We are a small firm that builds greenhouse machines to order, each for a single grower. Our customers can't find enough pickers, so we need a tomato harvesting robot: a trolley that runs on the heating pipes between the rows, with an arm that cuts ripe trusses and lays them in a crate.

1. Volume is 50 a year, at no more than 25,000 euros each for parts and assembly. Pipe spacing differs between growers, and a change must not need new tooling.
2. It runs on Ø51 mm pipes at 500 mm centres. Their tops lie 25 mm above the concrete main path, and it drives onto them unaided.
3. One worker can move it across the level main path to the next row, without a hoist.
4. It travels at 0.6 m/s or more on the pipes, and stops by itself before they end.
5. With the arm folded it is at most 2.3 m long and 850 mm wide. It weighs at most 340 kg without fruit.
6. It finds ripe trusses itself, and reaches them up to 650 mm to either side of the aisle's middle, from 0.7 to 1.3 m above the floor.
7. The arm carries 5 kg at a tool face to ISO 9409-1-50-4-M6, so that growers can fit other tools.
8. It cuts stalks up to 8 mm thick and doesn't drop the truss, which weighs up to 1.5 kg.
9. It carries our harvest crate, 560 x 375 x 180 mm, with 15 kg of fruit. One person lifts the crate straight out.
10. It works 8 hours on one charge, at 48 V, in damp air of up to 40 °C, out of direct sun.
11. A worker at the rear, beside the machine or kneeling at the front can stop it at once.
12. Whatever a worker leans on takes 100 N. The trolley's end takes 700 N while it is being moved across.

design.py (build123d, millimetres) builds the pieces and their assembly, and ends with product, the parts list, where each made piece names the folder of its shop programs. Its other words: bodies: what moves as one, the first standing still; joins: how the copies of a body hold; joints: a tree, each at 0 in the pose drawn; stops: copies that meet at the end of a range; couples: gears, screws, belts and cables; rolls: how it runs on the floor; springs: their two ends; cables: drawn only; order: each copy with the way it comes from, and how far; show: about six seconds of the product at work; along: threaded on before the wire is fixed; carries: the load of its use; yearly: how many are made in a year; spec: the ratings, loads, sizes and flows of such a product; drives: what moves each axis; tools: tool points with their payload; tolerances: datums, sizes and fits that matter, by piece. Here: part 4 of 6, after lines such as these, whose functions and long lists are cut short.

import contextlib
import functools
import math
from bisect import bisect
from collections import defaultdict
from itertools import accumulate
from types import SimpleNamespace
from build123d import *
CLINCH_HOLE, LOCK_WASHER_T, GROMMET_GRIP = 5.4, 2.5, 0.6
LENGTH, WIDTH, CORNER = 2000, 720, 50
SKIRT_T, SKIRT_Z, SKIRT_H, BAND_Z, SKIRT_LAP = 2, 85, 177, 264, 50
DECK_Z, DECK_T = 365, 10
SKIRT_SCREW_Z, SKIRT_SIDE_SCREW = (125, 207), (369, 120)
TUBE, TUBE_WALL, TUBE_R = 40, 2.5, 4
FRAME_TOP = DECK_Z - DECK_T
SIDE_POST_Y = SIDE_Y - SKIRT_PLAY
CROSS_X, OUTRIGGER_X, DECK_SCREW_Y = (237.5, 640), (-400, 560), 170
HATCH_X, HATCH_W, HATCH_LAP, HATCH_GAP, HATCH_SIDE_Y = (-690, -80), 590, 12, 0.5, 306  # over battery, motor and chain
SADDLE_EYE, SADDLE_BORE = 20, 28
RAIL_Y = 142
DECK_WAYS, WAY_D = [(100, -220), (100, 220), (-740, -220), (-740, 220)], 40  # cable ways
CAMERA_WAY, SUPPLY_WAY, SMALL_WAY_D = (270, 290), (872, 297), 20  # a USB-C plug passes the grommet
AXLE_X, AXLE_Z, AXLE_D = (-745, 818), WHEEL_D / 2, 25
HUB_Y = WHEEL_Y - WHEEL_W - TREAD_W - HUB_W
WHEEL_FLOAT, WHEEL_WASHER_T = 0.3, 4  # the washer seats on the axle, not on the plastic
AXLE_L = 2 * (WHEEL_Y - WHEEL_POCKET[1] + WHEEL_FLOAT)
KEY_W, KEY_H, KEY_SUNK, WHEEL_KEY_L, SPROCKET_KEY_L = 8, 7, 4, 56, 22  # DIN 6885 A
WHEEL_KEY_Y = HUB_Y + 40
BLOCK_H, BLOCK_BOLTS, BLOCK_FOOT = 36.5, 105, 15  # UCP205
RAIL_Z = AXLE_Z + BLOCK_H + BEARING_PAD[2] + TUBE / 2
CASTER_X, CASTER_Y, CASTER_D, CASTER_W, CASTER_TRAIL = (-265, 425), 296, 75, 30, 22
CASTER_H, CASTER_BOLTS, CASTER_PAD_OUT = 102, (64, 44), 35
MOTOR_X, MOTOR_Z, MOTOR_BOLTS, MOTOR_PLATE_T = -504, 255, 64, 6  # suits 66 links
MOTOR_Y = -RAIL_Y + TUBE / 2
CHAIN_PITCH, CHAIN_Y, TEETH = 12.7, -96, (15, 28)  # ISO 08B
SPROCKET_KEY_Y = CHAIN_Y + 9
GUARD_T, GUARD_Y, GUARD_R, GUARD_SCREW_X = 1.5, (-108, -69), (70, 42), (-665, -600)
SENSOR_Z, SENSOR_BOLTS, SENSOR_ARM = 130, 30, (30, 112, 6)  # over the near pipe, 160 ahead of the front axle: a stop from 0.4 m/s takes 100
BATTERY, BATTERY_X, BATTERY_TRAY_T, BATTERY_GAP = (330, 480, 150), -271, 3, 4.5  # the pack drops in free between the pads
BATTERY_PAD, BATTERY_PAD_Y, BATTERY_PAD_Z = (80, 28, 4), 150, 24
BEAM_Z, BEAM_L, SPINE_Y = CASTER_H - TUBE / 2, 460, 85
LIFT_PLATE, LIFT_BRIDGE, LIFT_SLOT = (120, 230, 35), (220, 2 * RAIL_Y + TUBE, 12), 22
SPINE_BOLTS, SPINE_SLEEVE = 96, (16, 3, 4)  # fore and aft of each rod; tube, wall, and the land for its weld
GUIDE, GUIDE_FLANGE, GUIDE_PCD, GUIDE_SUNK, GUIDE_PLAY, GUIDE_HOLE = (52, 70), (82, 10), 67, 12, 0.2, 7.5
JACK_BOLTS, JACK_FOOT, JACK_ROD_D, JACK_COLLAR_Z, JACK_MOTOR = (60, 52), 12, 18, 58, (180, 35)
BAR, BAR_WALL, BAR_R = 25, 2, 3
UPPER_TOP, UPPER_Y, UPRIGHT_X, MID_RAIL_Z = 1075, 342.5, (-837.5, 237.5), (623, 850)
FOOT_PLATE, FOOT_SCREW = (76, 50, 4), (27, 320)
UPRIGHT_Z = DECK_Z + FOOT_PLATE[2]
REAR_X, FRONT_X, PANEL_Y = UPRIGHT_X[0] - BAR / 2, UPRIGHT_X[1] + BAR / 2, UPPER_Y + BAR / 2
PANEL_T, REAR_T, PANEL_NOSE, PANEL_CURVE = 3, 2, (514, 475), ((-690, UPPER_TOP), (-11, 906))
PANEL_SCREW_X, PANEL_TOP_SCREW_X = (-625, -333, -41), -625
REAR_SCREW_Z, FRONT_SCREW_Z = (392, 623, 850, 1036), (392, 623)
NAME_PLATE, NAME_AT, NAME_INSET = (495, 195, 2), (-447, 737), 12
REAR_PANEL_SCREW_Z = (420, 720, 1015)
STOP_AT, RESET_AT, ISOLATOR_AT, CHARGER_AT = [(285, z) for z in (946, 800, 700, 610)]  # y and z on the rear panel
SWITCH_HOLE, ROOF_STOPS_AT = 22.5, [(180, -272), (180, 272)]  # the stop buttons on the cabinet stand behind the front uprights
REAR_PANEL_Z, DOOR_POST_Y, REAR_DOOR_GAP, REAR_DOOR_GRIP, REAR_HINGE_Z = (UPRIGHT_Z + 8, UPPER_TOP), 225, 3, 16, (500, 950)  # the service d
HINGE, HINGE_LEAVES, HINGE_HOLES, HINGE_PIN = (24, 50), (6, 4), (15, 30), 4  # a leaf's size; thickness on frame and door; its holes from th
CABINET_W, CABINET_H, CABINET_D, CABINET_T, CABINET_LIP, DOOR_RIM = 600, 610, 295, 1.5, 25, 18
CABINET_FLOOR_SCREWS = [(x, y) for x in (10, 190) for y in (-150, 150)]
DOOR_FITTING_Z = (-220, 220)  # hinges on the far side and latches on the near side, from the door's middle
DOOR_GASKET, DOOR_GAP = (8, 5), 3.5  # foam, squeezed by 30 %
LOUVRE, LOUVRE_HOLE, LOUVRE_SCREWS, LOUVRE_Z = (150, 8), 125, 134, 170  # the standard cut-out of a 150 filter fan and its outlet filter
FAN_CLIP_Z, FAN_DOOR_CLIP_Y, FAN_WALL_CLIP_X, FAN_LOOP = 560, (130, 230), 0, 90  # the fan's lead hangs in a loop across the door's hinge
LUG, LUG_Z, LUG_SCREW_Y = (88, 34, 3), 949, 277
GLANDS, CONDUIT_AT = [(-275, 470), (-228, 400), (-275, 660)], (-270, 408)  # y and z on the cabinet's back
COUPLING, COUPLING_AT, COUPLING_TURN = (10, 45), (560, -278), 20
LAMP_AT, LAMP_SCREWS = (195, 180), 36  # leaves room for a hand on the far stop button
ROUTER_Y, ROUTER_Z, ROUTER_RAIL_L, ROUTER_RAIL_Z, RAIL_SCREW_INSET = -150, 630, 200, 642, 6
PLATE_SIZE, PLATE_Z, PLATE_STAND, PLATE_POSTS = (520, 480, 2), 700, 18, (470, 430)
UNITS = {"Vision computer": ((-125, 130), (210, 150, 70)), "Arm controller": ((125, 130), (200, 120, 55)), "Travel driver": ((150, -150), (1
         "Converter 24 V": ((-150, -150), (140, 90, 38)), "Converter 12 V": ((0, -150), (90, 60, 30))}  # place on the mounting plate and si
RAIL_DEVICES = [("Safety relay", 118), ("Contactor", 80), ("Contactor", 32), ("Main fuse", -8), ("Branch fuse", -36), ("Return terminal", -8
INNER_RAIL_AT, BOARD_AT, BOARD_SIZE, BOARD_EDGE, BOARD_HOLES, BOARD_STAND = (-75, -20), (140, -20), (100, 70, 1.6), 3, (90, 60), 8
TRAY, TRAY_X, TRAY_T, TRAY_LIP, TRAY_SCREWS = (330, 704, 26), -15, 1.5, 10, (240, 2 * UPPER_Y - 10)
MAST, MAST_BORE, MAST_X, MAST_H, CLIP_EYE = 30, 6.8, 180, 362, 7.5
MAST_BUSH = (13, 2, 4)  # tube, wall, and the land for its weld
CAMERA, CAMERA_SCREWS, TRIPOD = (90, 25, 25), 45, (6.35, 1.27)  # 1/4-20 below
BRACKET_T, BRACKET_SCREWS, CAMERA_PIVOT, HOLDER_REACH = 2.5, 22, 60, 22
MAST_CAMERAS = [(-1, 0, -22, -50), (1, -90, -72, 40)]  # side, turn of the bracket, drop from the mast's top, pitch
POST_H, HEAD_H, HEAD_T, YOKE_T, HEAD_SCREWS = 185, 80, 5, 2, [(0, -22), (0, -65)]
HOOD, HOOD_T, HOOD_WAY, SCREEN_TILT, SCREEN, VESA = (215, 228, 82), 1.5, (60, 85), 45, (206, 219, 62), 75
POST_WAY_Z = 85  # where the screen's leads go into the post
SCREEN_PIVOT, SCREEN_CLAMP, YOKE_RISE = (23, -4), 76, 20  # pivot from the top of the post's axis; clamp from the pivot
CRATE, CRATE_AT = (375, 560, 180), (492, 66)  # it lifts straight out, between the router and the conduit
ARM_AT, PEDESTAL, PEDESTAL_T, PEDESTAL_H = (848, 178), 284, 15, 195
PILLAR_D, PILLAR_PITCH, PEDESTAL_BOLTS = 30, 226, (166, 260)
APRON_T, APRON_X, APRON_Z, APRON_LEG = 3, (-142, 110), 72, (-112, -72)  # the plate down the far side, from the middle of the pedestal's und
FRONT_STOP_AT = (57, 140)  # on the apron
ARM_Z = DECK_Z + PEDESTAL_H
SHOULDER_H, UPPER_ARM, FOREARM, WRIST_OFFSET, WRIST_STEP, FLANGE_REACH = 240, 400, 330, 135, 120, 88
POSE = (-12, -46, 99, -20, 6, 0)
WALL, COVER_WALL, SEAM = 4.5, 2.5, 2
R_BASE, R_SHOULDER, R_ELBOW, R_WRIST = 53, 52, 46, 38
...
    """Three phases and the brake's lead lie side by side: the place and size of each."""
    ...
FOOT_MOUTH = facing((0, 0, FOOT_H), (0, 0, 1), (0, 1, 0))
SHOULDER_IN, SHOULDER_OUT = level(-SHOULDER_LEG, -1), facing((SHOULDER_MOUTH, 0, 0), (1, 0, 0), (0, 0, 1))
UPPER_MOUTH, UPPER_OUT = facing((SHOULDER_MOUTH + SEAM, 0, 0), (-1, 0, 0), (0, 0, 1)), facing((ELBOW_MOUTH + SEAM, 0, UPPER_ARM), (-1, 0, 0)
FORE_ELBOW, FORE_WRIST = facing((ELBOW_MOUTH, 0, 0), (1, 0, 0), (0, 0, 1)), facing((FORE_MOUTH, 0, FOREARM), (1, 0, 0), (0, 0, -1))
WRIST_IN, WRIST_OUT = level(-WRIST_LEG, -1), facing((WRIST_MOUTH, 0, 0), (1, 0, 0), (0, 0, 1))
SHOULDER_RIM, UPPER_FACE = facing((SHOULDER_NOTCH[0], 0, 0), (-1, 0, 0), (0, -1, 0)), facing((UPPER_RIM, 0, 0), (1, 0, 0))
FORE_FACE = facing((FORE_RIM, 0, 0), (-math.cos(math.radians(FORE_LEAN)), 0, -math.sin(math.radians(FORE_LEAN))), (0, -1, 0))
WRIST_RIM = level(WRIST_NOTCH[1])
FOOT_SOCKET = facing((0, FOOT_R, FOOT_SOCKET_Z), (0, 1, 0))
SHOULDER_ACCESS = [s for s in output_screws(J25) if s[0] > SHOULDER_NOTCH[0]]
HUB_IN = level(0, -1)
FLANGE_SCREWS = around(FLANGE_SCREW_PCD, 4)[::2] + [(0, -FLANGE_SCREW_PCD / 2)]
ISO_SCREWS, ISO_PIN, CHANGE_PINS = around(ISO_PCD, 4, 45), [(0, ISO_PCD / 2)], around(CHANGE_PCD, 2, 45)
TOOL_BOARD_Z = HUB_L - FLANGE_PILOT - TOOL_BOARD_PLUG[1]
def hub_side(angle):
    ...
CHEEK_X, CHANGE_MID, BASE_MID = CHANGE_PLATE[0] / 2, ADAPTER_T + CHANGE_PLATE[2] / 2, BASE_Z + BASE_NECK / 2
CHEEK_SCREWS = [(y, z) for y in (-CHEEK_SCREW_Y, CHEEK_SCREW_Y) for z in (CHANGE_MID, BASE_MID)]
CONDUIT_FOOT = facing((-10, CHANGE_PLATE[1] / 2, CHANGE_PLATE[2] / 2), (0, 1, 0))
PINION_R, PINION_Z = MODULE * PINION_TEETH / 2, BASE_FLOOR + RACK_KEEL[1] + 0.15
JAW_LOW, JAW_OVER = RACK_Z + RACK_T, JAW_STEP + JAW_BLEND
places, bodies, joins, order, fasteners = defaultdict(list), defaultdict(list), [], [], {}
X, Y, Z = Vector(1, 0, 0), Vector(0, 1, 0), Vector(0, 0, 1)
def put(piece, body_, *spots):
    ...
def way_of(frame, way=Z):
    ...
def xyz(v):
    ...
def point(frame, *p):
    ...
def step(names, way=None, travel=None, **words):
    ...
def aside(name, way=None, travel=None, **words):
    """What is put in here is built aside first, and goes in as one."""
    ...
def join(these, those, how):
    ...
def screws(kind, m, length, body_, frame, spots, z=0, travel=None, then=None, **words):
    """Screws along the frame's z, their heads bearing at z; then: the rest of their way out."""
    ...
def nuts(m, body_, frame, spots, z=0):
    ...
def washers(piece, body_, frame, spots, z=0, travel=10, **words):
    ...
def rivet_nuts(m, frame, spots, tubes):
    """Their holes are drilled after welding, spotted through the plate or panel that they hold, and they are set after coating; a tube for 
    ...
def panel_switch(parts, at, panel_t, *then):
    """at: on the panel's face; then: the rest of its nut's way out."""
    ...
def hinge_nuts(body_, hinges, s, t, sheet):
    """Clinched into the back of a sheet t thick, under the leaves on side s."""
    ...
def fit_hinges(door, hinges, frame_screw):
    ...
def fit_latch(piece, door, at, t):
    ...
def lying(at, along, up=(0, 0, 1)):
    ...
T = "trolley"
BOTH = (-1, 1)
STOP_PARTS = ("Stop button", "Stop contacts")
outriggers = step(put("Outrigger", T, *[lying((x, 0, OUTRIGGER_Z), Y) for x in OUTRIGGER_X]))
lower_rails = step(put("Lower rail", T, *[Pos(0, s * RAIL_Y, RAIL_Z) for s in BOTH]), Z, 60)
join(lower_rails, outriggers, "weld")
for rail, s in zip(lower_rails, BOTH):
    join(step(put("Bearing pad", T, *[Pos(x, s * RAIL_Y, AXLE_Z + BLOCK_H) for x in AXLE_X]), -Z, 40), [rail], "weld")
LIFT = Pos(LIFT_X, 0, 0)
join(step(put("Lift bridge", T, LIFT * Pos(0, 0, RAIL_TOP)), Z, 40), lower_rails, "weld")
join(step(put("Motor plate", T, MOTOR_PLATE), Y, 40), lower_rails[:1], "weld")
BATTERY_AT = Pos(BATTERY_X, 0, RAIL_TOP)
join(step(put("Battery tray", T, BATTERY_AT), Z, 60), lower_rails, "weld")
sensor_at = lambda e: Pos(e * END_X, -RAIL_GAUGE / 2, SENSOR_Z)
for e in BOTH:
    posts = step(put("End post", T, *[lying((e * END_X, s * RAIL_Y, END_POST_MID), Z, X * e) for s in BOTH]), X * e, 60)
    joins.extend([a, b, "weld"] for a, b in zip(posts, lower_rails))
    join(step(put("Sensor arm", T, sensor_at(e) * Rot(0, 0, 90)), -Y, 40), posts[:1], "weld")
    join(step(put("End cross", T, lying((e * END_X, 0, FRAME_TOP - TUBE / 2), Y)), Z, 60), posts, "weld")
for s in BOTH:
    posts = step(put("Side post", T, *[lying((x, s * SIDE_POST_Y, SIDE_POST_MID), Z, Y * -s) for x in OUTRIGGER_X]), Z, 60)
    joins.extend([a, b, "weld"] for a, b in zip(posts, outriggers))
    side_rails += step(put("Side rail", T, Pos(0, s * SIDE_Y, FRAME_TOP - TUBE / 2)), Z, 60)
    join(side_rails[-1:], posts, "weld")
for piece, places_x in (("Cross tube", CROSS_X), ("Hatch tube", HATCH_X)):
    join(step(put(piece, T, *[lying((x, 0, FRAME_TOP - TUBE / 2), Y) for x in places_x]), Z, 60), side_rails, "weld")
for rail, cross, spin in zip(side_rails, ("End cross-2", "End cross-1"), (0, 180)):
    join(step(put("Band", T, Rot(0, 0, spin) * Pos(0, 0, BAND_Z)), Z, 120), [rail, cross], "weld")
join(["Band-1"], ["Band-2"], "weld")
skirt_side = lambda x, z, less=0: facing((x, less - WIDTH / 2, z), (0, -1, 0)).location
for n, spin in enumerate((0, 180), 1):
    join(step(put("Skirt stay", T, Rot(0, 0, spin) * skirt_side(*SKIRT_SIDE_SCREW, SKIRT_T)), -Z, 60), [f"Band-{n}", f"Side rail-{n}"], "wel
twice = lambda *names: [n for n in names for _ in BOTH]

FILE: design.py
rivet_nuts(6, level(FRAME_TOP), DECK_SCREWS + HATCH_SCREWS, twice("Cross tube-1", "Cross tube-2") + ["End cross-1", "End cross-2"] + 2 * twice("Hatch tube-1", "Hatch tube-2"))
SKIRT_SCREWS = [(y, z) for y in (-RAIL_Y, RAIL_Y) for z in SKIRT_SCREW_Z]
skirt_end = lambda e, less=0: lying((e * (LENGTH / 2 - less), 0, 0), Y * e, X * e)
for e, posts in zip(BOTH, (("End post-2", "End post-1"), ("End post-3", "End post-4"))):
    rivet_nuts(5, skirt_end(e, SKIRT_T), SKIRT_SCREWS, twice(*posts))
SADDLE_Y, SADDLE_Z = SIDE_POST_Y - TUBE / 2 - SADDLE_EYE, FRAME_TOP - TUBE - SADDLE_EYE
tubes_across = [*zip(HATCH_X, ("Hatch tube-1", "Hatch tube-2")), *zip(CROSS_X, ("Cross tube-1", "Cross tube-2"))]
for s, post in zip(BOTH, ("Side post-1", "Side post-3")):
    join(step(put("Cable saddle", T, lying((OUTRIGGER_X[0], s * (SADDLE_Y + SADDLE_EYE), SADDLE_Z), X, Y * -s)), Y * -s, 10), [post], "glue")
    for x, tube in tubes_across:
        join(step(put("Cable saddle", T, lying((x, s * SADDLE_Y, SADDLE_Z + SADDLE_EYE), X, -Z)), -Z, 10), [tube], "glue")

# ---- Lift
C, JACK, UNDER_PLATE = "carriage", LIFT * Pos(0, 0, BRIDGE_Z), LIFT * level(SPINE_TOP, -1).location
step(put("Lift actuator", T, JACK) + put("Lift spindle", C, JACK), Z, 110)
screws("cap", 8, 25, T, JACK, corners(*JACK_BOLTS), JACK_FOOT)
CASTERS = [Pos(x, s * CASTER_Y, CASTER_H) * Rot(0, 0, 90 - 90 * s) for x in CASTER_X for s in BOTH]
with aside("carriage weldment", -Z, 250):
    beams = step(put("Lift beam", C, *[lying((x, 0, BEAM_Z), Y) for x in CASTER_X]))
    spines = step(put("Lift spine", C, *[Pos(SPINE_MID, y, BEAM_Z) for _, y in RODS]), Z, 60)
    join(spines, beams, "weld")
    for at, beam in zip(CASTERS, twice(*beams)):
        join(step(put("Caster pad", C, at), Z, 20), [beam], "weld")
    sleeves = step(put("Spine sleeve", C, *[LIFT * Pos(*s, SPINE_TOP - TUBE) for s in SPINE_SCREWS]), -Z, 50)  # on the pins of a jig that has the plate's pattern
    joins.extend([sleeve, spine, "weld"] for sleeve, spine in zip(sleeves, spines * 2))
    with aside("lift plate", Z, 20):
        lift_plate = step(put("Lift plate", C, LIFT * Pos(0, 0, SPINE_TOP)))
        join(step(put("Guide rod", C, *[LIFT * Pos(*s, SPINE_TOP + LIFT_PLATE[2]) for s in RODS]), Z, 45), lift_plate, "press")
    washers("Washer M8", C, UNDER_PLATE, SPINE_SCREWS, TUBE + SPINE_SLEEVE[2])
    screws("cap", 8, 65, C, UNDER_PLATE, SPINE_SCREWS, TUBE + SPINE_SLEEVE[2] + 1.6)
screws("cap", 10, 50, C, UNDER_PLATE, [(0, 0)])
step(put("Lift guide", T, *[JACK * Pos(*s) for s in RODS]), Z, 120)
washers("Washer M6", T, JACK, GUIDE_SCREWS, GUIDE_FLANGE[1], 70)
screws("cap", 6, 20, T, JACK, GUIDE_SCREWS, GUIDE_FLANGE[1] + 1.6, 80)

# ---- Axles and their drive
GUARD = lambda y: lying((AXLE_X[0], y, AXLE_Z), X, -Y).location
GUARD_BACK = {"aside": {"Chain guard-1": [0, 110, 0]}}  # slid back along the axle
guard_at = lambda y: facing((0, y, RAIL_Z), (0, 1, 0))
GUARD_SPOTS = [(x, 0) for x in GUARD_SCREW_X]
rivet_nuts(5, guard_at(MOTOR_Y), GUARD_SPOTS, lower_rails[:1] * 2)
step(put("Short guard post", T, *[guard_at(MOTOR_Y).location * Pos(*s) for s in GUARD_SPOTS]), Y, 20)
for name, x in zip(("rear axle", "front axle"), AXLE_X):
    axis = lying((x, 0, AXLE_Z), Z, Y).location
    with aside(name + " set", -Z, 260):
        axle = step(put("Axle", name, axis))
        key_at = lambda y: lying((x, y, AXLE_Z + AXLE_D / 2 - KEY_SUNK), Y)
        if name == "rear axle":
            join(step(put("Sprocket key", name, key_at(SPROCKET_KEY_Y)), Z, 12), axle, "press")
            step(put("Axle sprocket", name, axis * Pos(0, 0, CHAIN_Y)), -Y, 190)
            screws("set", 6, 12, name, axis * radial(AXLE_D / 2 + 12, CHAIN_Y + SPROCKET_SCREW_Z).location, [(0, 0)], travel=25)
            step(put("Guard plate", T, GUARD(GUARD_Y[0] + GUARD_T)), -Y, 150)
            step(put("Chain guard", T, GUARD(GUARD_Y[1])), Y, 360)
        for s in BOTH:
            out = lambda y: lying((x, s * y, AXLE_Z), Z, Y * s).location
            insert = put("Pillow insert", name, out(RAIL_Y))
            step(put("Pillow block", T, out(RAIL_Y)) + insert, Y * s, 130)
            screws("set", 5, 5, name, out(RAIL_Y) * INSERT_COLLAR.location, [(0, 0)], AXLE_D / 2 + 5 - 17, 30)
            join(step(put("Wheel key", name, key_at(s * WHEEL_KEY_Y)), Z, 12), axle, "press")
            step(put("Rail wheel", name, out(HUB_Y)), Y * s, 100)
            step(put("Wheel washer", name, out(AXLE_L / 2)), Y * s, 100)
            washers("Lock washer M8", name, out(AXLE_L / 2), [(0, 0)], WHEEL_WASHER_T, 100)
            screws("cap", 8, 20, name, out(AXLE_L / 2), [(0, 0)], WHEEL_WASHER_T + LOCK_WASHER_T, 110)
    feet, bolts = facing((x, 0, AXLE_Z + BLOCK_H - BLOCK_FOOT), (0, 0, -1)), corners(BLOCK_BOLTS, 2 * RAIL_Y)
    washers("Washer M10", T, feet, bolts)
    washers("Lock washer M10", T, feet, bolts, 2)
    screws("cap", 10, 30, T, feet, bolts, 2 + LOCK_WASHER_T)
MOTOR_AT = lying((MOTOR_X, MOTOR_Y, MOTOR_Z), X, Y).location
step(put("Travel motor", T, MOTOR_AT) + put("Travel shaft", "travel shaft", MOTOR_AT), Z, 200, **GUARD_BACK)
washers("Washer M6", T, MOTOR_AT, corners(MOTOR_BOLTS, MOTOR_BOLTS), MOTOR_PLATE_T, **GUARD_BACK)
screws("cap", 6, 16, T, MOTOR_AT, corners(MOTOR_BOLTS, MOTOR_BOLTS), MOTOR_PLATE_T + 1.6, **GUARD_BACK)
step(put("Motor sprocket", "travel shaft", MOTOR_AT * Pos(0, 0, CHAIN_Y - MOTOR_Y)), Y, 40, **GUARD_BACK)
screws("set", 6, 10, "travel shaft", MOTOR_AT * radial(8 + 10, CHAIN_Y - MOTOR_Y + SPROCKET_SCREW_Z).location, [(0, 0)], travel=25, **GUARD_BACK)
step(put("Chain", T, lying((AXLE_X[0], CHAIN_Y, AXLE_Z), X, -Y).location * Rot(0, 0, CHAIN_LEAN)), in_place="opened")  # closed by its spring link
washers("Long guard post", T, guard_at(GUARD_Y[0] + GUARD_T), GUARD_SPOTS, travel=20, **GUARD_BACK)
screws("button", 5, 8, T, guard_at(GUARD_Y[1]), GUARD_SPOTS)
for e in BOTH:
    under = sensor_at(e) * Rot(0, 0, 90) * Rot(180, 0, 0)
    step(put("Rail sensor", T, under), -Z, 60)
    screws("cap", 4, 12, T, under, pair(SENSOR_BOLTS), 6)
for s in BOTH:
    x, y = (s * (size / 2 - BATTERY_TRAY_T) for size in BATTERY_TRAY[:2])
    walls = [facing((0, y, BATTERY_PAD_Z), (0, -s, 0))] + [facing((x, e * BATTERY_PAD_Y, BATTERY_PAD_Z), (-s, 0, 0)) for e in BOTH]
    join(step(put("Battery pad", T, *[BATTERY_AT * wall.location for wall in walls]), Z, 40), ["Battery tray-1"], "glue")

# ---- Skirt, casters, deck, battery
for e, spin in ((1, 0), (-1, 180)):
    half = Rot(0, 0, spin)
    with aside(f"skirt half {(3 - e) // 2}", path=[[e * 130, 0, 0], [0, -e * 800, 0]]):
        skirt = step(put("Skirt", T, half * Pos(0, 0, SKIRT_Z)))
        join(step(put("Skirt tongue", T, half * skirt_side(CORNER + SKIRT_LAP - LENGTH / 2, SKIRT_Z + SKIRT_H / 2, 2 * SKIRT_T)), Y * e, 20), skirt, "weld")
    screws("button", 5, 12, T, skirt_end(e), SKIRT_SCREWS)
    screws("button", 5, 8, T, half * skirt_side(*SKIRT_SIDE_SCREW), [(0, 0)])
for n, at in enumerate(CASTERS, 1):
    step(put("Caster plate", C, at) + put("Caster fork", f"caster fork {n}", at) + put("Caster wheel", f"caster wheel {n}", at * Pos(0, *CASTER_AXLE) * Rot(0, 90, 0)), -Z, 130)
    screws("cap", 6, 12, C, at * Rot(180, 0, 0), corners(*CASTER_BOLTS), 3)
step(put("Deck", T, Pos(0, 0, FRAME_TOP)), Z, 40)
screws("flat", 6, 25, T, level(DECK_Z), DECK_SCREWS)
PACK = BATTERY_AT * Pos(0, 0, BATTERY_TRAY_T)
with aside("fused battery", Z, 200):
    step(put("Battery", T, PACK))
    for pole, piece in POLE_CAPS.items():
        step(put(piece, T, PACK * battery_pole(pole).location), Y, 15)
with aside("hatch", Z, 40):
    hatch = step(put("Hatch", T, Pos(0, 0, FRAME_TOP)))
    join(washers("Battery pad", T, level(FRAME_TOP, -1), corners(200, 2 * BATTERY_PAD_Y, (BATTERY_X, 0))), hatch, "glue")
screws("flat", 6, 25, T, level(DECK_Z), HATCH_SCREWS)

# ---- Cabinet
BACK, INSIDE = lying((FRONT_X, 0, 0), Y, X).location, lying((FRONT_X - CABINET_T, 0, 0), -Y, -X).location
mirrored = lambda spots: [(-y, z) for y, z in spots]
PLATE_AT = INSIDE * Pos(0, PLATE_Z, PLATE_STAND - CABINET_T)
PLATE_FACE = PLATE_AT * Pos(0, 0, PLATE_SIZE[2])
ROUTER_RAIL = BACK * Pos(ROUTER_Y, ROUTER_RAIL_Z) * Rot(0, 0, 90)
ROUTER_AT = ROUTER_RAIL * Pos(ROUTER_Z - ROUTER_RAIL_Z, 0)
CABINET_HINGES = [lying((CABINET_X, CABINET_W / 2 + HINGE_LEAVES[0], CABINET_MID + z), -X, Y).location for z in DOOR_FITTING_Z]
with aside("cabinet", Z, 60):
    shell = step(put("Cabinet shell", T, Pos()))
    join(step(put("Plate standoff", T, *[INSIDE * Pos(*s, -CABINET_T) for s in PLATE_POST_SPOTS]), X, 30), shell, "press")
    sills = step(put("Cabinet sill", T, *[lying((CABINET_X, 0, CABINET_MID), Y * s, X) for s in BOTH]), -X, 20)
    hinge_nuts(T, CABINET_HINGES, -1, CABINET_T, shell)
    lids = step(put("Cabinet floor", T, Pos(0, 0, DECK_Z)), -Z, 20) + step(put("Cabinet roof", T, Pos(0, 0, DECK_Z + CABINET_H - CABINET_T)), Z, 20)
    join(lids, shell, "weld")  # TIG, all round
    joins.extend([sill, lid, "weld"] for sill, lid in zip(sills, lids))
screws("button", 6, 10, T, level(DECK_Z + CABINET_T), CABINET_FLOOR_SCREWS)
LAMP = Pos(*LAMP_AT, DECK_Z + CABINET_H)
step(put("Lamp base", T, LAMP) + put("Lamp dome", T, LAMP), Z, 20)
screws("button", 4, 10, T, LAMP * Rot(180, 0, 0), pair(LAMP_SCREWS), CABINET_T)
for piece, spots in (("Gland", GLANDS[:2]), ("Twin gland", GLANDS[2:])):
    step(put(piece, T, *[BACK * Pos(*s) for s in spots]), X, 20)
    step(put(piece + " nut", T, *[INSIDE * Pos(*s) for s in mirrored(spots)]), -X, 12)
step(put("Conduit gland", T, BACK * Pos(*CONDUIT_AT)), X, 20)
step(put("Conduit nut", T, INSIDE * Pos(*mirrored([CONDUIT_AT])[0])), -X, 12)
join(step(put("Deck grommet", T, *[Pos(*s, DECK_Z + CABINET_T * (s[0] > CABINET_X)) for s in DECK_WAYS]) + put("Small grommet", T, Pos(*CAMERA_WAY, DECK_Z), Pos(*SUPPLY_WAY, DECK_Z)), Z, 30), ["Deck-1"], "press")
router_rail = step(put("Top-hat rail", T, ROUTER_RAIL), X, 20)
screws("button", 4, 8, T, BACK, ROUTER_SCREWS, 1)
nuts(4, T, INSIDE, mirrored(ROUTER_SCREWS))
join(step(put("Router", T, ROUTER_AT), Z, 180), router_rail, "clamp")
join(step(put("End stop", T, ROUTER_RAIL * Pos(78, 0)), Z, 60) + step(put("End stop", T, ROUTER_RAIL * Pos(-78, 0)), -Z, 60), router_rail, "clamp")
for piece, spot in zip(("Aerial", "Side aerial"), AERIALS):
    step(put(piece, T, ROUTER_AT * lying(spot, -Y, X).location), Z, 20)

# ---- Upper frame (TIG), cabinet lugs, electrics
with aside("upper frame", Z, 750):
    top_rails, rear_uprights = [], []
    for s, hand, rear in zip(BOTH, ("Near", "Far"), ("Hinge upright", "Rear upright")):
        feet = step(put("Foot plate", T, *[Pos(x, s * (PANEL_Y - FOOT_PLATE[1] / 2), DECK_Z) * Rot(0, 0, 90 - 90 * s) for x in UPRIGHT_X]), Z, 20)
        uprights = [step(put(piece, T, lying((x, s * UPPER_Y, UPRIGHT_MID), Z, X * e)), Z, 40)[0] for piece, x, e in zip((rear, "Front upright"), UPRIGHT_X, BOTH)]
        rear_uprights += uprights[:1]
        joins.extend([a, b, "weld"] for a, b in zip(uprights, feet))
        join(step(put("Mid rail", T, *[lying((UPPER_MID, s * UPPER_Y, z), X, Y * s) for z in MID_RAIL_Z]), Y * s, 40), uprights, "weld")
        top_rails += step(put(hand + " top rail", T, Pos(UPPER_MID, s * UPPER_Y, UPPER_TOP - BAR / 2)), Z, 40)
        join(top_rails[-1:], uprights, "weld")
        join(step(put("Mast bush", T, Pos(MAST_X, s * (PANEL_Y - MAST / 2), UPPER_TOP - BAR)), -Z, 30), top_rails[-1:], "weld")
    join(step(put("Rear cross", T, lying((UPRIGHT_X[0], 0, REAR_CROSS_Z[1]), Y)), -X, 40), top_rails, "weld")
    join(step(put("Rear cross", T, lying((UPRIGHT_X[0], 0, REAR_CROSS_Z[0]), Y)), -X, 40), rear_uprights, "weld")
    join(step(put("Door post", T, lying((UPRIGHT_X[0], DOOR_POST_Y, DOOR_POST_MID), Z, -X)), -X, 40), ["Rear cross-1", "Rear cross-2"], "weld")
    POST_AT = Pos(UPRIGHT_X[0] + (TUBE - BAR) / 2, (TUBE - BAR) / 2 - UPPER_Y, UPPER_TOP + POST_H)
    join(step(put("Screen post", T, POST_AT * lying((0, 0, -POST_H / 2), Z, -Y).location), Z, 40), [top_rails[0], "Rear cross-1"], "weld")
    join(step(put("Post cap", T, POST_AT), -Y, 50), ["Screen post-1"], "weld")
screws("cap", 6, 12, T, level(UPRIGHT_Z), FOOT_SCREWS, travel=70)
REAR, TRAY_SPOTS = lying((REAR_X, 0, 0), -Y, -X).location, corners(*TRAY_SCREWS, (TRAY_X, 0))
for n, s in enumerate(BOTH, 1):
    members = [rear_uprights[n - 1]] * len(REAR_SCREW_Z) + [f"Front upright-{n}"] * len(FRONT_SCREW_Z) + [f"Mid rail-{2 * n - 1}", f"Mid rail-{2 * n}"] * len(PANEL_SCREW_X) + [top_rails[n - 1]]
    rivet_nuts(4, facing((0, s * PANEL_Y, 0), (0, s, 0)), [(x, -s * z) for x, z in PANEL_SCREWS], members)
    rivet_nuts(5, POST_AT * lying((s * TUBE / 2, 0, 0), Y * s, X * s).location, HEAD_SCREWS, twice("Screen post-1"))
rivet_nuts(4, REAR, mirrored(REAR_PANEL_SCREWS), [tube for tube in ("Door post-1", "Rear upright-1") for _ in REAR_PANEL_SCREW_Z])
rivet_nuts(4, REAR, [(UPPER_Y, z) for z in hinge_heights(REAR_HINGE_Z)], twice("Hinge upright-1") * len(REAR_HINGE_Z))
rivet_nuts(4, BACK, pair(2 * UPPER_Y, (0, LUG_Z)), ["Front upright-1", "Front upright-2"])
rivet_nuts(4, level(UPPER_TOP), TRAY_SPOTS, top_rails * 2)
step(put("Lug", T, *[BACK * Pos(s * (UPPER_Y + LUG_SCREW_Y) / 2, LUG_Z) for s in BOTH]), X, 20)
screws("button", 4, 12, T, BACK, LUG_SCREWS + pair(2 * UPPER_Y, (0, LUG_Z)), LUG[2])
nuts(4, T, INSIDE, LUG_SCREWS)
ROOF_STOPS = [Pos(*spot, DECK_Z + CABINET_H) for spot in ROOF_STOPS_AT]
for s, at in zip(BOTH, ROOF_STOPS):
    panel_switch(STOP_PARTS, at, CABINET_T, [0, -60 * s, 0], [-400, 0, 0])
with aside("mounting plate", -X, 400):
    mounting = step(put("Mounting plate", T, PLATE_AT))
    BOARD = PLATE_AT * Pos(*BOARD_AT, BOARD_STAND)
    join(step(put("Board standoff", T, *[PLATE_AT * Pos(*s) for s in corners(*BOARD_HOLES, BOARD_AT)]), X, 15), mounting, "press")
    join(washers("Clinch nut", T, PLATE_AT * Rot(180, 0, 0), [(x, -y) for x, y in UNIT_SCREWS + INNER_RAIL_SCREWS]), mounting, "press")
    step(put("Distribution board", T, BOARD), -X, 20)
    screws("cap", 3, 6, T, BOARD, corners(*BOARD_HOLES), BOARD_SIZE[2])
    INNER_RAIL = PLATE_FACE * Pos(*INNER_RAIL_AT)
    inner_rail = step(put("Long top-hat rail", T, INNER_RAIL), -X, 20)
    screws("button", 4, 6, T, PLATE_FACE, INNER_RAIL_SCREWS, 1)
    for piece, x in RAIL_DEVICES:
        join(step(put(piece, T, INNER_RAIL * Pos(x, 0)), Y, 320), inner_rail, "clamp")
    for piece, (at, _) in UNITS.items():
        step(put(piece, T, PLATE_FACE * Pos(*at)), -X, 20)
    screws("button", 4, 8, T, PLATE_FACE, UNIT_SCREWS, 3)
screws("button", 5, 8, T, PLATE_FACE, corners(*PLATE_POSTS), travel=400)
DOOR = lying((CABINET_X - DOOR_GAP, 0, CABINET_MID), -Y, -X).location
FAN_AT, OUTLET_AT = [DOOR * Pos(*spot, CABINET_T) for spot in LOUVRES]
DOOR_CLIPS = [lying((CABINET_X - DOOR_GAP, y, FAN_CLIP_Z), Z, X).location for y in FAN_DOOR_CLIP_Y]
WALL_CLIP = lying((FAN_WALL_CLIP_X, CABINET_W / 2 - CABINET_T, FAN_CLIP_Z), Z, -Y).location
join(step(put("Cable clip", T, WALL_CLIP), path=[[0, -60, 0], [-400, 0, 0]]), shell, "glue")
with aside("door", path=[[0, 12, 0], [-60, 0, 0]]):
    door = step(put("Cabinet door", "cabinet door", DOOR))
    hinge_nuts("cabinet door", CABINET_HINGES, 1, CABINET_T, door)
    join(step(put("Door gasket", "cabinet door", DOOR), X, 20), door, "glue")
    join(step(put("Cable clip", "cabinet door", *DOOR_CLIPS), X, 20), door, "glue")
    step(put("Filter fan", "cabinet door", FAN_AT) + put("Fan impeller", "fan impeller", FAN_AT), -X, 70)
    step(put("Louvre", "cabinet door", OUTLET_AT), -X, 30)
    for louvre in (FAN_AT, OUTLET_AT):
        screws("button", 4, 16, "cabinet door", louvre, corners(LOUVRE_SCREWS, LOUVRE_SCREWS), LOUVRE[1])
        nuts(4, "cabinet door", louvre * Rot(180, 0, 0), corners(LOUVRE_SCREWS, LOUVRE_SCREWS), CABINET_T)
    for spot in DOOR_LATCHES:
        fit_latch("Cabinet latch", "cabinet door", DOOR * Pos(*spot, CABINET_T), CABINET_T)
fit_hinges("cabinet door", CABINET_HINGES, 10)

# ---- Masts, screen, tray, panels
MAST_CAMERA_AT = []
for s, spin, drop, pitch in MAST_CAMERAS:
    at = Pos(MAST_X, s * (PANEL_Y - MAST / 2), UPPER_TOP)
    step(put("Mast", T, at), Z, 20)
    screws("cap", 8, 45, T, at * Rot(180, 0, 0), [(0, 0)], BAR + MAST_BUSH[2])
    arm = at * Pos(0, 0, MAST_H + drop) * Rot(0, 0, spin)
    face = arm * lying((MAST / 2, 0, 0), Z, X).location
    step(put("Slot nut", T, face * Pos(0, 0, -2.2)), Z, 30 - drop)
    step(put("Camera bracket", T, arm), way_of(arm, X), 20)
    screws("button", 5, 10, T, face, pair(BRACKET_SCREWS), BRACKET_T)
    holder = arm * Pos(CAMERA_PIVOT, 0, 0) * Rot(0, -pitch, 0)
    MAST_CAMERA_AT.append(holder * lying((HOLDER_REACH, 0, 0), Z, X).location)
    with aside(f"mast camera {len(MAST_CAMERA_AT)}", way_of(arm, -Y), 60):
        step(put("Camera holder", T, holder))
        step(put("Camera", T, MAST_CAMERA_AT[-1]), way_of(holder, X), 20)
        screws("button", 3, 6, T, MAST_CAMERA_AT[-1] * Rot(180, 0, 0), pair(CAMERA_SCREWS), BRACKET_T)
    screws("cap", 5, 12, T, holder * facing((0, TONGUE_Y + BRACKET_T / 2, 0), (0, 1, 0)).location, [(0, 0)])
    washers("Lock nut M5", T, holder * facing((0, TONGUE_Y - 1.5 * BRACKET_T, 0), (0, -1, 0)).location, [(0, 0)])
join(step(put("Post grommet", T, POST_AT * facing((0, TUBE / 2, POST_WAY_Z - POST_H), (0, 1, 0)).location), Y, 10), ["Screen post-1"], "press")
for s in BOTH:
    step(put("Screen cheek", T, POST_AT * lying((s * (HEAD_X - HEAD_T / 2) - HEAD_T / 2, 0, 0), Y, X).location), X * s, 20)
    screws("button", 5, 16, T, POST_AT * lying((s * HEAD_X, 0, 0), Y * s, X * s).location, HEAD_SCREWS)
YOKE = POST_AT * Pos(0, *SCREEN_PIVOT) * Rot(-SCREEN_TILT, 0, 0)
HOOD_AT = YOKE * Pos(0, HOOD_SHIFT, YOKE_RISE)
with aside("screen", way_of(YOKE), 60):
    hood = step(put("Screen hood", T, HOOD_AT))
    join(step(put("Screen yoke", T, YOKE), -way_of(YOKE), 20), hood, "weld")
    step(put("Screen", T, HOOD_AT * Pos(0, 0, HOOD_T)), way_of(YOKE), 90)
    screws("button", 4, 8, T, HOOD_AT * Rot(180, 0, 0), corners(VESA, VESA))
for s in BOTH:
    side = YOKE * facing((s * (HEAD_X + YOKE_T), 0, 0), (s, 0, 0)).location
    screws("button", 5, 8, T, side, [(0, 0)])
    if s > 0:
        step(put("Star knob", T, side * Pos(SCREEN_CLAMP, 0)), X, 20)
step(put("Top tray", T, Pos(TRAY_X, 0, UPPER_TOP)), Z, 40)
screws("button", 4, 10, T, level(UPPER_TOP + TRAY_T), TRAY_SPOTS)
step(put("Rear panel", T, lying((REAR_X - REAR_T, 0, 0), Y, X)), -X, 20)
screws("button", 4, 12, T, REAR, mirrored(REAR_PANEL_SCREWS), REAR_T)
SERVICE_HINGES = [lying((REAR_X - HINGE_LEAVES[0], REAR_HINGE_Y, z), Y, -X).location for z in REAR_HINGE_Z]
with aside("rear door", path=[[0, -12, 0], [-60, 0, 0]]):
    door = step(put("Service door", "service door", Pos()))
    hinge_nuts("service door", SERVICE_HINGES, 1, REAR_T, door)
    fit_latch("Service latch", "service door", lying((REAR_X - REAR_T, *REAR_LATCH_AT), Y, -X).location, REAR_T)
fit_hinges("service door", SERVICE_HINGES, 16)
for parts, (y, z) in ((STOP_PARTS, STOP_AT), (["Reset button"], RESET_AT), (["Isolator"], ISOLATOR_AT), (["Charging socket"], CHARGER_AT)):
    panel_switch(parts, REAR * Pos(-y, z, REAR_T), REAR_T)
for s in BOTH:
    out = lambda y: lambda x, z: Plane((x, s * y, z), x_dir=X, z_dir=Y * s).location
    skin = PANEL_Y + PANEL_T
    with aside(f"side panel {(s + 3) // 2}", Y * s, 30):
        step(put("Side panel", T, facing((0, s * (PANEL_Y + PANEL_T / 2) + PANEL_T / 2, 0), (0, -1, 0))))
        step(put("Name plate", T, out(skin)(*NAME_AT)), Y * s, 10)
        screws("button", 4, 10, T, out(skin + NAME_PLATE[2])(*NAME_AT), corners(*NAME_SCREWS))
        nuts(4, T, out(PANEL_Y)(*NAME_AT) * Rot(180, 0, 0), corners(*NAME_SCREWS))
    screws("button", 4, 12, T, out(skin)(0, 0), [(x, -s * z) for x, z in PANEL_SCREWS])
CLIP_Z = ((1058, 999, 850), (996, 812, 614))
for s, heights, upright in zip(BOTH, CLIP_Z, ("Front upright-1", "Front upright-2")):
    for z in heights:
        join(step(put("Cable clip", T, lying((FRONT_X, s * UPPER_Y, z), Z, X)), X, 20), [upright if z < UPPER_TOP - BAR else top_rails[s > 0]], "glue")

# ---- Pedestal
PEDESTAL_AT, BASE = Pos(*ARM_AT, DECK_Z), Pos(*ARM_AT, ARM_Z)
with aside("pedestal base", Z, 20):
    step(put("Pedestal base", T, PEDESTAL_AT))
    step(put("Pillar", T, *[PEDESTAL_AT * Pos(*s, PEDESTAL_T) for s in PILLARS]), Z, 20)
    screws("flat", 8, 30, T, PEDESTAL_AT * Rot(180, 0, 0), PILLARS)
screws("flat", 6, 25, T, PEDESTAL_AT, corners(*PEDESTAL_BOLTS), PEDESTAL_T)
step(put("Pedestal top", T, BASE * Pos(0, 0, -PEDESTAL_T)), Z, 20)
step(put("Washer M8", T, *[BASE * Pos(*s) for s in PILLARS]), Z, 10)
screws("cap", 8, 30, T, BASE, PILLARS, 1.6)
APRON = PEDESTAL_AT * facing((0, PEDESTAL / 2 + APRON_T, 0), (0, 1, 0)).location
FRONT_STOP = APRON * Pos(*flipped([FRONT_STOP_AT])[0])
with aside("front stop", Y, 60):
    step(put("Apron", T, APRON * Rot(180, 0, 0)))
    panel_switch(STOP_PARTS, FRONT_STOP, APRON_T)
screws("button", 5, 12, T, APRON, flipped(APRON_SCREWS))
join(step(put("Dowel 6x16", T, *[BASE * Pos(*s, -9) for s in pair(FOOT_DOWELS)]), Z, 20), ["Pedestal top-1"], "press")

# ---- Arm, from the foot outward
ACROSS = Plane((0, 0, 0), x_dir=(0, 0, 1), z_dir=(1, 0, 0)).location
SHOULDER = BASE * Pos(0, 0, SHOULDER_H) * Rot(0, 0, POSE[0])
UPPER = SHOULDER * Rot(POSE[1], 0, 0)
FORE = UPPER * Pos(0, 0, UPPER_ARM) * Rot(POSE[2], 0, 0)
WRIST_1 = FORE * Pos(WRIST_OFFSET, 0, FOREARM) * Rot(POSE[3], 0, 0) * ACROSS
WRIST_2 = WRIST_1 * Pos(WRIST_STEP, 0, 0) * Rot(POSE[4] - 90, 0, 0) * ACROSS
TOOL = WRIST_2 * Pos(FLANGE_REACH, 0, 0) * ACROSS * Rot(0, 0, POSE[5] - 90)
HUB = TOOL * Pos(0, 0, -FLANGE_T - HUB_L)
# number, cartridge, the body and mouth that hold it, the body and flange on its output
ARM_JOINTS = [(1, J25, T, BASE * FOOT_MOUTH.location, "shoulder", SHOULDER * SHOULDER_IN.location),
              (2, J25, "upper arm", UPPER * UPPER_MOUTH.location, "shoulder", SHOULDER * SHOULDER_OUT.location),
              (3, J20, "forearm", FORE * FORE_ELBOW.location, "upper arm", UPPER * UPPER_OUT.location),
              (4, J14, "forearm", FORE * FORE_WRIST.location, "wrist 1", WRIST_1 * WRIST_IN.location),
              (5, J14, "wrist 1", WRIST_1 * WRIST_OUT.location, "wrist 2", WRIST_2 * WRIST_IN.location),
              (6, J14, "wrist 2", WRIST_2 * WRIST_OUT.location, "tool", HUB * HUB_IN.location)]
motors, reducers = {}, {}


def fit_cartridge(n):
    """Built and tested on the bench, and exchanged as a whole."""
    _, j, held, at, moved, flange_at = ARM_JOINTS[n - 1]
    out, rotor, way = flange_at * Pos(0, 0, SEAM) * Rot(180, 0, 0), f"rotor {n}", way_of(at)
    part = lambda name, body_, frame=at: put(f"{name} {j.size}", body_, frame)
    rear = at * Rot(180, 0, 0)
    with aside(f"cartridge {n}", way, 20 - j.z_drive):
        cup = step(part("Motor cup", held))
        join(step(put("Dowel 3x10", held, at * Pos(*seat_dowel(j)[0], j.z_seat - 5)), -way, 15), cup, "press")
        stator = step(part("Stator", held), way, 60)
        join(stator, cup, "glue")
        step(part("Preload spring", held, at * Pos(0, 0, j.z_floor)), way, 60)
        with aside(f"rotor set {n}", way, 90):
            shaft = step(part("Rotor shaft", rotor))
            join(step(part("Tail bush", rotor), -way, 15), shaft, "press")
            magnets = step(part("Rotor", rotor), way, 60)
            join(magnets, shaft, "glue")
            for z, side in ((j.z_wall - j.ball[2], -1), (j.z_hub, 1)):
                inner, outer = part("Ball bearing inner", rotor, at * Pos(0, 0, z)), part("Ball bearing outer", held, at * Pos(0, 0, z))
                step(inner + outer, way * side, 40)
                join(inner, shaft, "press")
        front = step(part("Front plate", held), way, 40)
        join(front, cup, "press")
        join(outer, front, "glue")  # the wave spring holds the bearing on its shoulder while the compound cures
        join(step(part("Shaft seal", held), way, 30), front, "press")
        wave = step(part("Wave generator", rotor), way, 30)
        join(wave, shaft, "glue")  # the flats carry the torque, retaining compound holds and seals both hubs
        join(step(part("Inner seal", rotor), way, 15), wave, "press")
        flexspline, output = part("Flexspline", moved, out), part("Output ring", moved, out)
        with aside(f"reducer {n}", way, 40):  # the dowel is pressed first, with the output ring clamped on an anvil that reaches the flexspline's boss through the open cup
            step(output + flexspline + part("Output bearing", held) + part("Circular spline", held))
            join(step(put(f"Dowel {j.dowel}x10", moved, out * Pos(*output_dowel(j)[0], SEAM + RECESS - 5)), way, 15), output, "press")
        screws("cap", 3, j.keeper_l, held, at, keepers(j), keeper_z(j))
        disc = part("Brake disc", rotor)
        step(part("Brake", held) + disc, -way, 30)
        join(disc, shaft, "glue")
        screws("cap", j.small, 12, held, rear, flipped(brake_screws(j)), 7 - j.z_brake)
        join(step(part("Motor encoder ring", rotor), -way, 15), shaft, "glue")
        tube = step(part("Centre tube", moved, out), -way, 120)
        join(tube, output, "glue")
        step(part("Board carrier", held, at * Pos(0, 0, j.z_sense - CARRIER_H)), -way, 20)
        step(part("Encoder board", held), -way, 20)
        join(step(part("Output encoder ring", moved, out), -way, 15), tube, "glue")
        step(part("Board carrier", held, at * Pos(0, 0, j.z_drive)), -way, 20)
        step(part("Drive board", held), -way, 20)
        screws("cap", j.small, 20, held, rear, flipped(board_screws(j)), PCB - j.z_drive)
    screws("cap", j.bolt, j.bolt_l, held, at, fixed_bolts(j), PROUD - j.bolt - 0.2)
    join(step(part("Seam seal", held), way, 20), [f"Output bearing {j.size}-{len(places[f'Output bearing {j.size}'])}"], "press")
    motors[n], reducers[n] = stator + magnets, wave + flexspline


def bolt_output(n):
    _, j, _, _, moved, flange_at = ARM_JOINTS[n - 1]
    screws("cap", j.out, j.out_l, moved, flange_at * Rot(180, 0, 0), output_screws(j), RECESS + j.web, {1: 95, 3: 60, 6: 40}.get(n, 130), way_of(SHOULDER, -X) * 130 if n == 1 else None)


def joint_way(n):
    return way_of(ARM_JOINTS[n - 1][3])


def cover(casting, lengths, body_, link, rim, spots, m, length, seat_h):
    """The gasket is stuck on the casting; a cover of several lengths is bonded into one first."""
    way = way_of(link * rim.location)
    join(step(put(casting + " gasket", body_, link), way, 70), [f"{casting}-{len(places[casting])}"], "glue")
    if len(lengths) == 1:
        step(put(lengths[0], body_, link), way, 70)
    else:
        with aside(body_ + " cover", way, 70):
            first = step(put(lengths[0], body_, link))
            for piece in lengths[1:]:
                join(step(put(piece, body_, link), way, 40), first, "glue")
    screws("cap", m, length, body_, link * rim.location, spots, seat_h, 45)


with aside("foot", Z, 20):  # the socket's lead is plugged in through the open underside
    step(put("Foot", T, BASE))
    join(step(put("Foot socket", T, BASE * FOOT_SOCKET.location), Y, 30), ["Foot-1"], "glue")
    fit_cartridge(1)
screws("cap", 8, 25, T, BASE, around(FOOT_BOLTS, 4, 45), FOOT_SINK[1], 140)

with aside("shoulder", Z, 30):
    step(put("Shoulder", "shoulder", SHOULDER))
    join(step(put("Lead bush", "shoulder", SHOULDER * radial(R_BASE - 0.1, LIGHT_RING_Z).location), way_of(SHOULDER, -X), 12), ["Shoulder-1"], "press")
    join(step(put("Light ring", "shoulder", SHOULDER), -Z, 30), ["Shoulder-1"], "glue")
bolt_output(1)
join(washers("Blanking plug", "shoulder", SHOULDER, SHOULDER_ACCESS, ACCESS_Z, 15), ["Shoulder-1"], "press")
with aside("upper arm", -joint_way(2), 40):
    step(put("Upper arm", "upper arm", UPPER))
    fit_cartridge(2)
bolt_output(2)
with aside("forearm", -joint_way(3), 40):
    step(put("Forearm", "forearm", FORE))
    fit_cartridge(3)
    fit_cartridge(4)
bolt_output(3)
for n, frame in ((4, WRIST_1), (5, WRIST_2)):
    step(put("Wrist", f"wrist {n - 3}", frame), joint_way(n), 30)
    bolt_output(n)
    fit_cartridge(n + 1)
    cover("Wrist", ["Wrist cover"], f"wrist {n - 3}", frame, WRIST_RIM, WRIST_COVER_SCREWS, 2.5, 10, 4)
cover("Shoulder", ["Shoulder cover"], "shoulder", SHOULDER, SHOULDER_RIM, SHOULDER_COVER_SCREWS, 3, 10, 4)
cover("Upper arm", ["Upper arm long cover", "Upper arm root cover", "Elbow cover"], "upper arm", UPPER, UPPER_FACE, UPPER_COVER_SCREWS, 3, 10, 4)
cover("Forearm", ["Forearm root cover", "Forearm end cover"], "forearm", FORE, FORE_FACE, FORE_COVER_SCREWS, 3, 8, 2)

# ---- Tool flange and gripper
AHEAD, TOOL_X, TOOL_Y = way_of(TOOL), way_of(TOOL, X), way_of(TOOL, Y)
hub = step(put("Tool hub", "tool", HUB), AHEAD, 20)
bolt_output(6)
for piece, angles in (("Teach button", HUB_BUTTONS), ("Tool socket", [HUB_SOCKET])):
    for angle in angles:
        at = HUB * hub_side(angle).location
        join(step(put(piece, "tool", at), way_of(at), 20), hub, "glue")
with aside("tool flange", AHEAD, 20):
    tool_flange = step(put("Tool flange", "tool", TOOL))
    join(step(put("Tool board", "tool", HUB * Pos(0, 0, TOOL_BOARD_Z)), -AHEAD, 15), tool_flange, "glue")
    join(step(put("Dowel 4x10", "tool", TOOL * Pos(*FLANGE_PIN[0], -FLANGE_T - 5)), -AHEAD, 15), tool_flange, "press")
screws("cap", 4, 12, "tool", TOOL, FLANGE_SCREWS, -FLANGE_SINK)
step(put("Tool adapter", "tool", TOOL), AHEAD, 20)
join(step(put("Dowel 6x16", "tool", TOOL * Pos(*ISO_PIN[0], -6)), AHEAD, 25), ["Tool adapter-1"], "press")
screws("cap", 6, 12, "tool", TOOL, ISO_SCREWS, ADAPTER_T - 6.5)
join(washers("Dowel 4x10", "tool", TOOL, CHANGE_PINS, ADAPTER_T - 5, 15), ["Tool adapter-1"], "press")
step(put("Change plate", "tool", TOOL * Pos(0, 0, ADAPTER_T)), AHEAD, 20)
screws("cap", 4, 12, "tool", TOOL, around(CHANGE_PCD, 4), ADAPTER_T + CHANGE_PLATE[2] - 4.5)
CONDUIT_END = TOOL * Pos(0, 0, ADAPTER_T) * CONDUIT_FOOT.location
step(put("Conduit end", "tool", CONDUIT_END), TOOL_Y, 20)
CLAMP, CUTTER = TOOL * Pos(JAW_OPEN, 0, 0), TOOL * Pos(-JAW_OPEN, 0, 0)
RACKS = {"clamping jaw": CLAMP, "cutting jaw": CUTTER * Rot(0, 0, 180)}
PINION = TOOL * Pos(0, 0, BASE_Z) * Rot(0, 0, 90 - math.degrees(JAW_OPEN / PINION_R))
beside = lambda frame, x, s=1: frame * lying((x, 0, 0), Y * s, X * s).location
with aside("gripper", AHEAD, 40):
    step(put("Gripper base", "tool", TOOL * Pos(0, 0, BASE_Z)))
    step(put("Gripper motor", "tool", TOOL * Pos(0, 0, BASE_Z)) + put("Gripper shaft", "pinion", PINION), -AHEAD, 30)
    screws("cap", 3, 10, "tool", TOOL, around(GEARMOTOR_PCD, 4, 45), BASE_Z + GEARMOTOR_GRIP, 30)
    join(step(put("Pinion", "pinion", PINION * Pos(0, 0, PINION_Z)), AHEAD, 20), ["Gripper shaft-1"], "glue")  # keyed, with retaining compound
    for body_, at in RACKS.items():
        step(put("Rack slider", body_, at * Pos(0, 0, RACK_Z)), AHEAD, 20)
        washers("Jaw sleeve", body_, at, JAW_SCREWS, JAW_LOW - JAW_SLEEVE_SEAT)  # h6 in H7, captive between rack and jaw
    step(put("Retainer", "tool", TOOL * Pos(0, 0, RETAINER_Z)), AHEAD, 20)
    screws("button", 3, 10, "tool", TOOL, RETAINER_SCREWS, RETAINER_Z + RETAINER_T)
    with aside("jaws", AHEAD, 90):
        cutter = step(put("Cutting jaw", "cutting jaw", CUTTER))
        join(step(put("Throat pin", "cutting jaw", beside(CUTTER, CUTTER_X[1] - THROAT_SUNK[1]) * Pos(THROAT_Y[1], THROAT_Z)), TOOL_X, 15), cutter, "press")
        step(put("Pad spring", "cutting jaw", *[beside(CUTTER, CUTTER_X[1] - SPRING_SEAT) * Pos(*s) for s in PAD_SCREWS]), TOOL_X, 15)
        pad = step(put("Pressure plate", "pressure plate", beside(CUTTER, PAD_X[0])), TOOL_X, 30)
        washers("Pad guide", "pressure plate", beside(CUTTER, PAD_X[0], -1), mirrored([PAD_GUIDE_AT]), travel=35)
        washers("Pad screw", "pressure plate", beside(CUTTER, PAD_X[0], -1), mirrored(PAD_SCREWS), travel=35)
        join(step(put("Pad facing", "pressure plate", beside(CUTTER, PAD_X[1])), TOOL_X, 15), pad, "glue")
        BLADE = CUTTER * lying((0, BLADE_Y, JAW_TIP), X, Y).location
        step(put("Blade", "cutting jaw", BLADE), TOOL_Y, 15)
        screws("cap", 2.5, 6, "cutting jaw", BLADE, [(x, JAW_TIP - z) for x, z in BLADE_SCREWS], BLADE_T)
        with aside("clamp", TOOL_X, 40):
            clamp = step(put("Clamping jaw", "clamping jaw", CLAMP))
            join(step(put("Anvil", "clamping jaw", CLAMP * Pos(BLADE_EDGE + ANVIL[1] / 2, BLADE_Y, JAW_TIP)), -TOOL_X, 10), clamp, "glue")
            join(step(put("Throat pin", "clamping jaw", beside(CLAMP, THROAT_SUNK[0] - THROAT_PIN[1]) * Pos(THROAT_Y[0], THROAT_Z)), -TOOL_X, 15), clamp, "press")
    for body_, at in RACKS.items():
        screws("cap", 4, 30, body_, at, JAW_SCREWS, JAW_STEP, 85)
    for s in BOTH:
        step(put("Connecting plate", "tool", beside(TOOL, s * (CHEEK_X + CHEEK_T / 2) - CHEEK_T / 2)), TOOL_X * s, 20)
        screws("button", 3, 10, "tool", beside(TOOL, s * (CHEEK_X + CHEEK_T), s), CHEEK_SCREWS[1::2])
for s in BOTH:
    screws("button", 3, 10, "tool", beside(TOOL, s * (CHEEK_X + CHEEK_T), s), CHEEK_SCREWS[::2])
TOOL_CAMERA = TOOL * Pos(0, BRIDGE_TOP + CAMERA[1] / 2, TOOL_CAMERA_Z - CAMERA[2] / 2)
with aside("tool camera", TOOL_Y, 60):
    step(put("Camera bridge", "tool", TOOL))
    step(put("Camera", "tool", TOOL_CAMERA), TOOL_Y, 20)
    step(put("Tripod screw", "tool", TOOL * facing((0, BRIDGE_TOP - BRACKET_T, TOOL_CAMERA_Z), (0, -1, 0)).location), -TOOL_Y, 15)
for s in BOTH:
    screws("button", 3, 6, "tool", beside(TOOL, s * (CHEEK_X + CHEEK_T + BRACKET_T), s), [(s * (CHEEK_SCREW_Y + 1), z) for z in BRIDGE_SCREW_Z])
for pieces, body_, link, heights, casting in ((("Root tie", "Elbow tie"), "upper arm", UPPER, UPPER_SPLITS, "Upper arm-1"), (("Forearm tie", "Wrist tie"), "forearm", FORE, FORE_STRAPS, "Forearm-1")):
    for piece, z in zip(pieces, heights):
        join(step(put(piece, body_, link * Pos(0, 0, z)), in_place="tied"), [casting], "tie")
join(step(put("Crate", T, Pos(*CRATE_AT, DECK_Z)), Z, 400), ["Deck-1"], "rests")
join(step(put("Tomatoes", T, Pos(*CRATE_AT, DECK_Z + 4)), Z, 400), ["Crate-1"], "rests")
COUPLING_LIES = Pos(*COUPLING_AT, DECK_Z) * Rot(0, 0, COUPLING_TURN)
join(step(put("Lead coupling", T, COUPLING_LIES), Z, 20), ["Deck-1"], "rests")


# ================================================================ Electrics
# Supply rails
#   48 V, 50 A    battery plus with a 60 A fuse on its pole (red, 10 mm2), isolator, main fuse; minus (black) to the return terminal, and from there to each unit
#   48 V drives   the same behind two contactors in series (6 mm2): arm controller 30 A, travel driver 20 A, each fused inside
#   48 V arm      4 mm2 to the foot, 2.5 mm2 as far as J3 (all six motors take 27 A at their rating, and the controller holds their sum to 30);
#                 from there 0.75 mm2, behind a 10 A fuse on the J3 board (wrists and tool take 6.3 A)
#   48 V, 10 A    branch fuse; feeds both converters
#   24 V, 3 A     converter, distribution board with a fuse for each branch: safety relay and contactor coils, router, lamp, rail sensors, fan
#   24 V, 4 A     tool board in the flange: the jaws' motor
#   12 V, 8 A     converter: screen, vision computer, and through that the cameras (USB, 5 V)
#   charging      three leads from the capped socket: plus (red, 4 mm2) to the 25 A fuse on the charging pole, return (black, 4 mm2) to the minus pole, and the pilot pair
#                 to the pack's signal socket. The pack switches its charging pole on only while the plug bridges that pair. Nothing carries mains
# Drivers and inputs
#   J1 to J6      motor (three cores of 1.5, 1 or 0.5 mm2) and brake share one five-pole plug on the back of their joint's drive board; the encoder board sits on its header.
#                 48 V and CAN run from the arm controller to the foot's socket, then from board to board. Their crimped contacts are threaded through the centre tubes, and then snapped into the plugs
#   jaws          motor and encoder have their own driver, on the tool socket (24 V and RS-485 from the tool board)
#   teach buttons inputs of the tool board; the light ring is an output of the J1 board
#   travel, lift  one channel of the travel driver each, on one hybrid cable with brake, encoder or limit switches. The lift goes down only on the level main path
#   stop buttons  one on the rear panel and one on each front corner of the cabinet, all at hand height, and a low one on the pedestal for whoever kneels there;
#                 in series, two channels, to the safety relay. It drops both contactors, and all brakes close. The reset button re-arms it
#   rail sensors  to the distribution board, and from there to the travel driver's limit inputs and the computer. Toward a row's far end the driver keeps to 0.4 m/s
#   router        24 V from the distribution board, Ethernet to the computer
#   cameras       USB 3 to the computer, through split glands and slit grommets; the tool camera's lead runs in the conduit
#   fan           24 V from its own plug and 0.5 A fuse on the distribution board, on a flexible lead (2 x 0.5 mm2) to the cabinet's door. It runs whenever the isolator is on
# Apart from single cores, each cable is one sheath round all its cores, and its plugs are left off
cables = []


def on(body_, frame, *points):
    return [(body_, Vector(point(frame, *p))) for p in points]


def fixed(*points):
    return on(T, Pos(), *points)


def cable(d, *runs, finish="black rubber", bend=8):
    """Straight from corner to corner, with bends of that many diameters, or as wide as the straights allow."""
    stops = [s for run in runs for s in run]
    ways = [b[1] - a[1] for a, b in zip(stops, stops[1:])]
    halves = [0, *(math.tan(math.radians(a.get_angle(b)) / 2) for a, b in zip(ways, ways[1:])), 0]
    room = [w.length / max(a + b, 1e-6) for w, a, b in zip(ways, halves, halves[1:])]
    through = [(*stops[0], ways[0])]
    for k, (body_, at) in enumerate(stops[1:-1]):
        reach = min(bend * d, room[k], room[k + 1]) * halves[k + 1]
        through += [(body_, at - ways[k].normalized() * reach, ways[k]), (body_, at + ways[k + 1].normalized() * reach, ways[k + 1])]
    through.append((*stops[-1], ways[-1]))
    apart = [p for p, q in zip(through, through[1:]) if (q[1] - p[1]).length > 1] + through[-1:]
    cables.append({"d": d, "finish": finish, "through": [[b, xyz(p), xyz(w.normalized())] for b, p, w in apart]})


def hose(d, *runs, first, last):
    """One flowing curve through its points."""
    stops = [s for run in runs for s in run]
    chords = [b[1] - a[1] for a, b in zip(stops, stops[1:])]
    ways = [first, *(a.normalized() * b.length + b.normalized() * a.length for a, b in zip(chords, chords[1:])), last]
    cables.append({"d": d, "finish": "black rubber", "through": [[b, xyz(p), xyz(w.normalized())] for (b, p), w in zip(stops, ways)]})


# ---- Inside the arm
HEAVY_CORE, LIGHT_CORE, CAN_PAIR, TIGHT = 2.8, 1.6, 1.6, 3.3


def link_socket(n, y, out):
    """From the drive board's socket that opens outward, straight on as far as out; y is the wire's place in it."""
    _, j, held, at, _, _ = ARM_JOINTS[n - 1]
    return on(held, at, *[(x, j.y_link + y, j.z_socket) for x in (SOCKET_SHIFT + SOCKET_D, out)])


def centre_way(n, y):
    """From the socket that opens inward, round into the centre tube, and along it to the joint's flange."""
    _, j, held, at, moved, _ = ARM_JOINTS[n - 1]
    return on(held, at, (j.board / 2 - SOCKET_INSET - SOCKET_D / 2, y, j.z_socket), (0, y, j.z_socket), (0, y, j.z_wall)) + on(moved, at, (0, y, -5))


def bus(d, run):
    """Both 48 V cores and the CAN pair between them; run gives the way of a wire that lies so far to the side."""
    for side, size, colour in ((-1, d, "red"), (0, CAN_PAIR, "yellow"), (1, d, "black")):
        cable(size, run(side * ((d + CAN_PAIR) / 2 + 0.4)), finish=colour + " rubber", bend=TIGHT)


for _, j, held, at, _, _ in ARM_JOINTS:  # motor and brake: out through the boards' notches, and round a corner that gives their plug its slack
    (x, y), = lead_ways(j)
    starts = [[(x + dx, y + dy, z) for z in (j.z_wall + 1, j.z_sense + 2, j.z_sense - 1)] for dx, dy in sorted(around(1.18 * j.phase, 3, 90))] + [[]]
    for start, (lane, d) in zip(starts, lead_lanes(j)):
        row = j.y_motor + BRAKE_LEAD / 2 - lane
        cable(d, on(held, at, *start, (x + lane, y, j.z_sense - 6.5 * bool(start)), (x + lane, y, j.z_socket), (x + lane, row, j.z_socket), (SOCKET_SHIFT, row, j.z_socket)),
              finish="red rubber" if start else "yellow rubber", bend=TIGHT)
FOOT_AT, LAST_MOUTH = ARM_JOINTS[0][3], ARM_JOINTS[5][3]
bus(HEAVY_CORE, lambda y: on(T, FOOT_AT, (FOOT_R - FOOT_SOCKET_L, y, FOOT_SOCKET_Z - FOOT_H), (52, y, FOOT_SOCKET_Z - FOOT_H)) + link_socket(1, y, 22)[::-1])
bus(HEAVY_CORE, lambda y: centre_way(1, y) + on("shoulder", SHOULDER, (0, -y, -60), (0, -y, 0), (30, -y, 0)) + centre_way(2, -y)[::-1])
bus(HEAVY_CORE, lambda y: link_socket(2, y, 32) + on("upper arm", UPPER, (150, y, 100), (150, y, UPPER_ARM), (128, y, UPPER_ARM)) + centre_way(3, y)[::-1])
bus(LIGHT_CORE, lambda y: link_socket(3, y, 27) + on("forearm", FORE, (0, 10 - y, 42), (-6.5, -y, 144), (FORE_MOUTH + J14.z_socket, -y, 270)) + link_socket(4, -y, 28)[::-1])
LOOP_X, LOOP_Z = WRIST_BACK + 9, 19
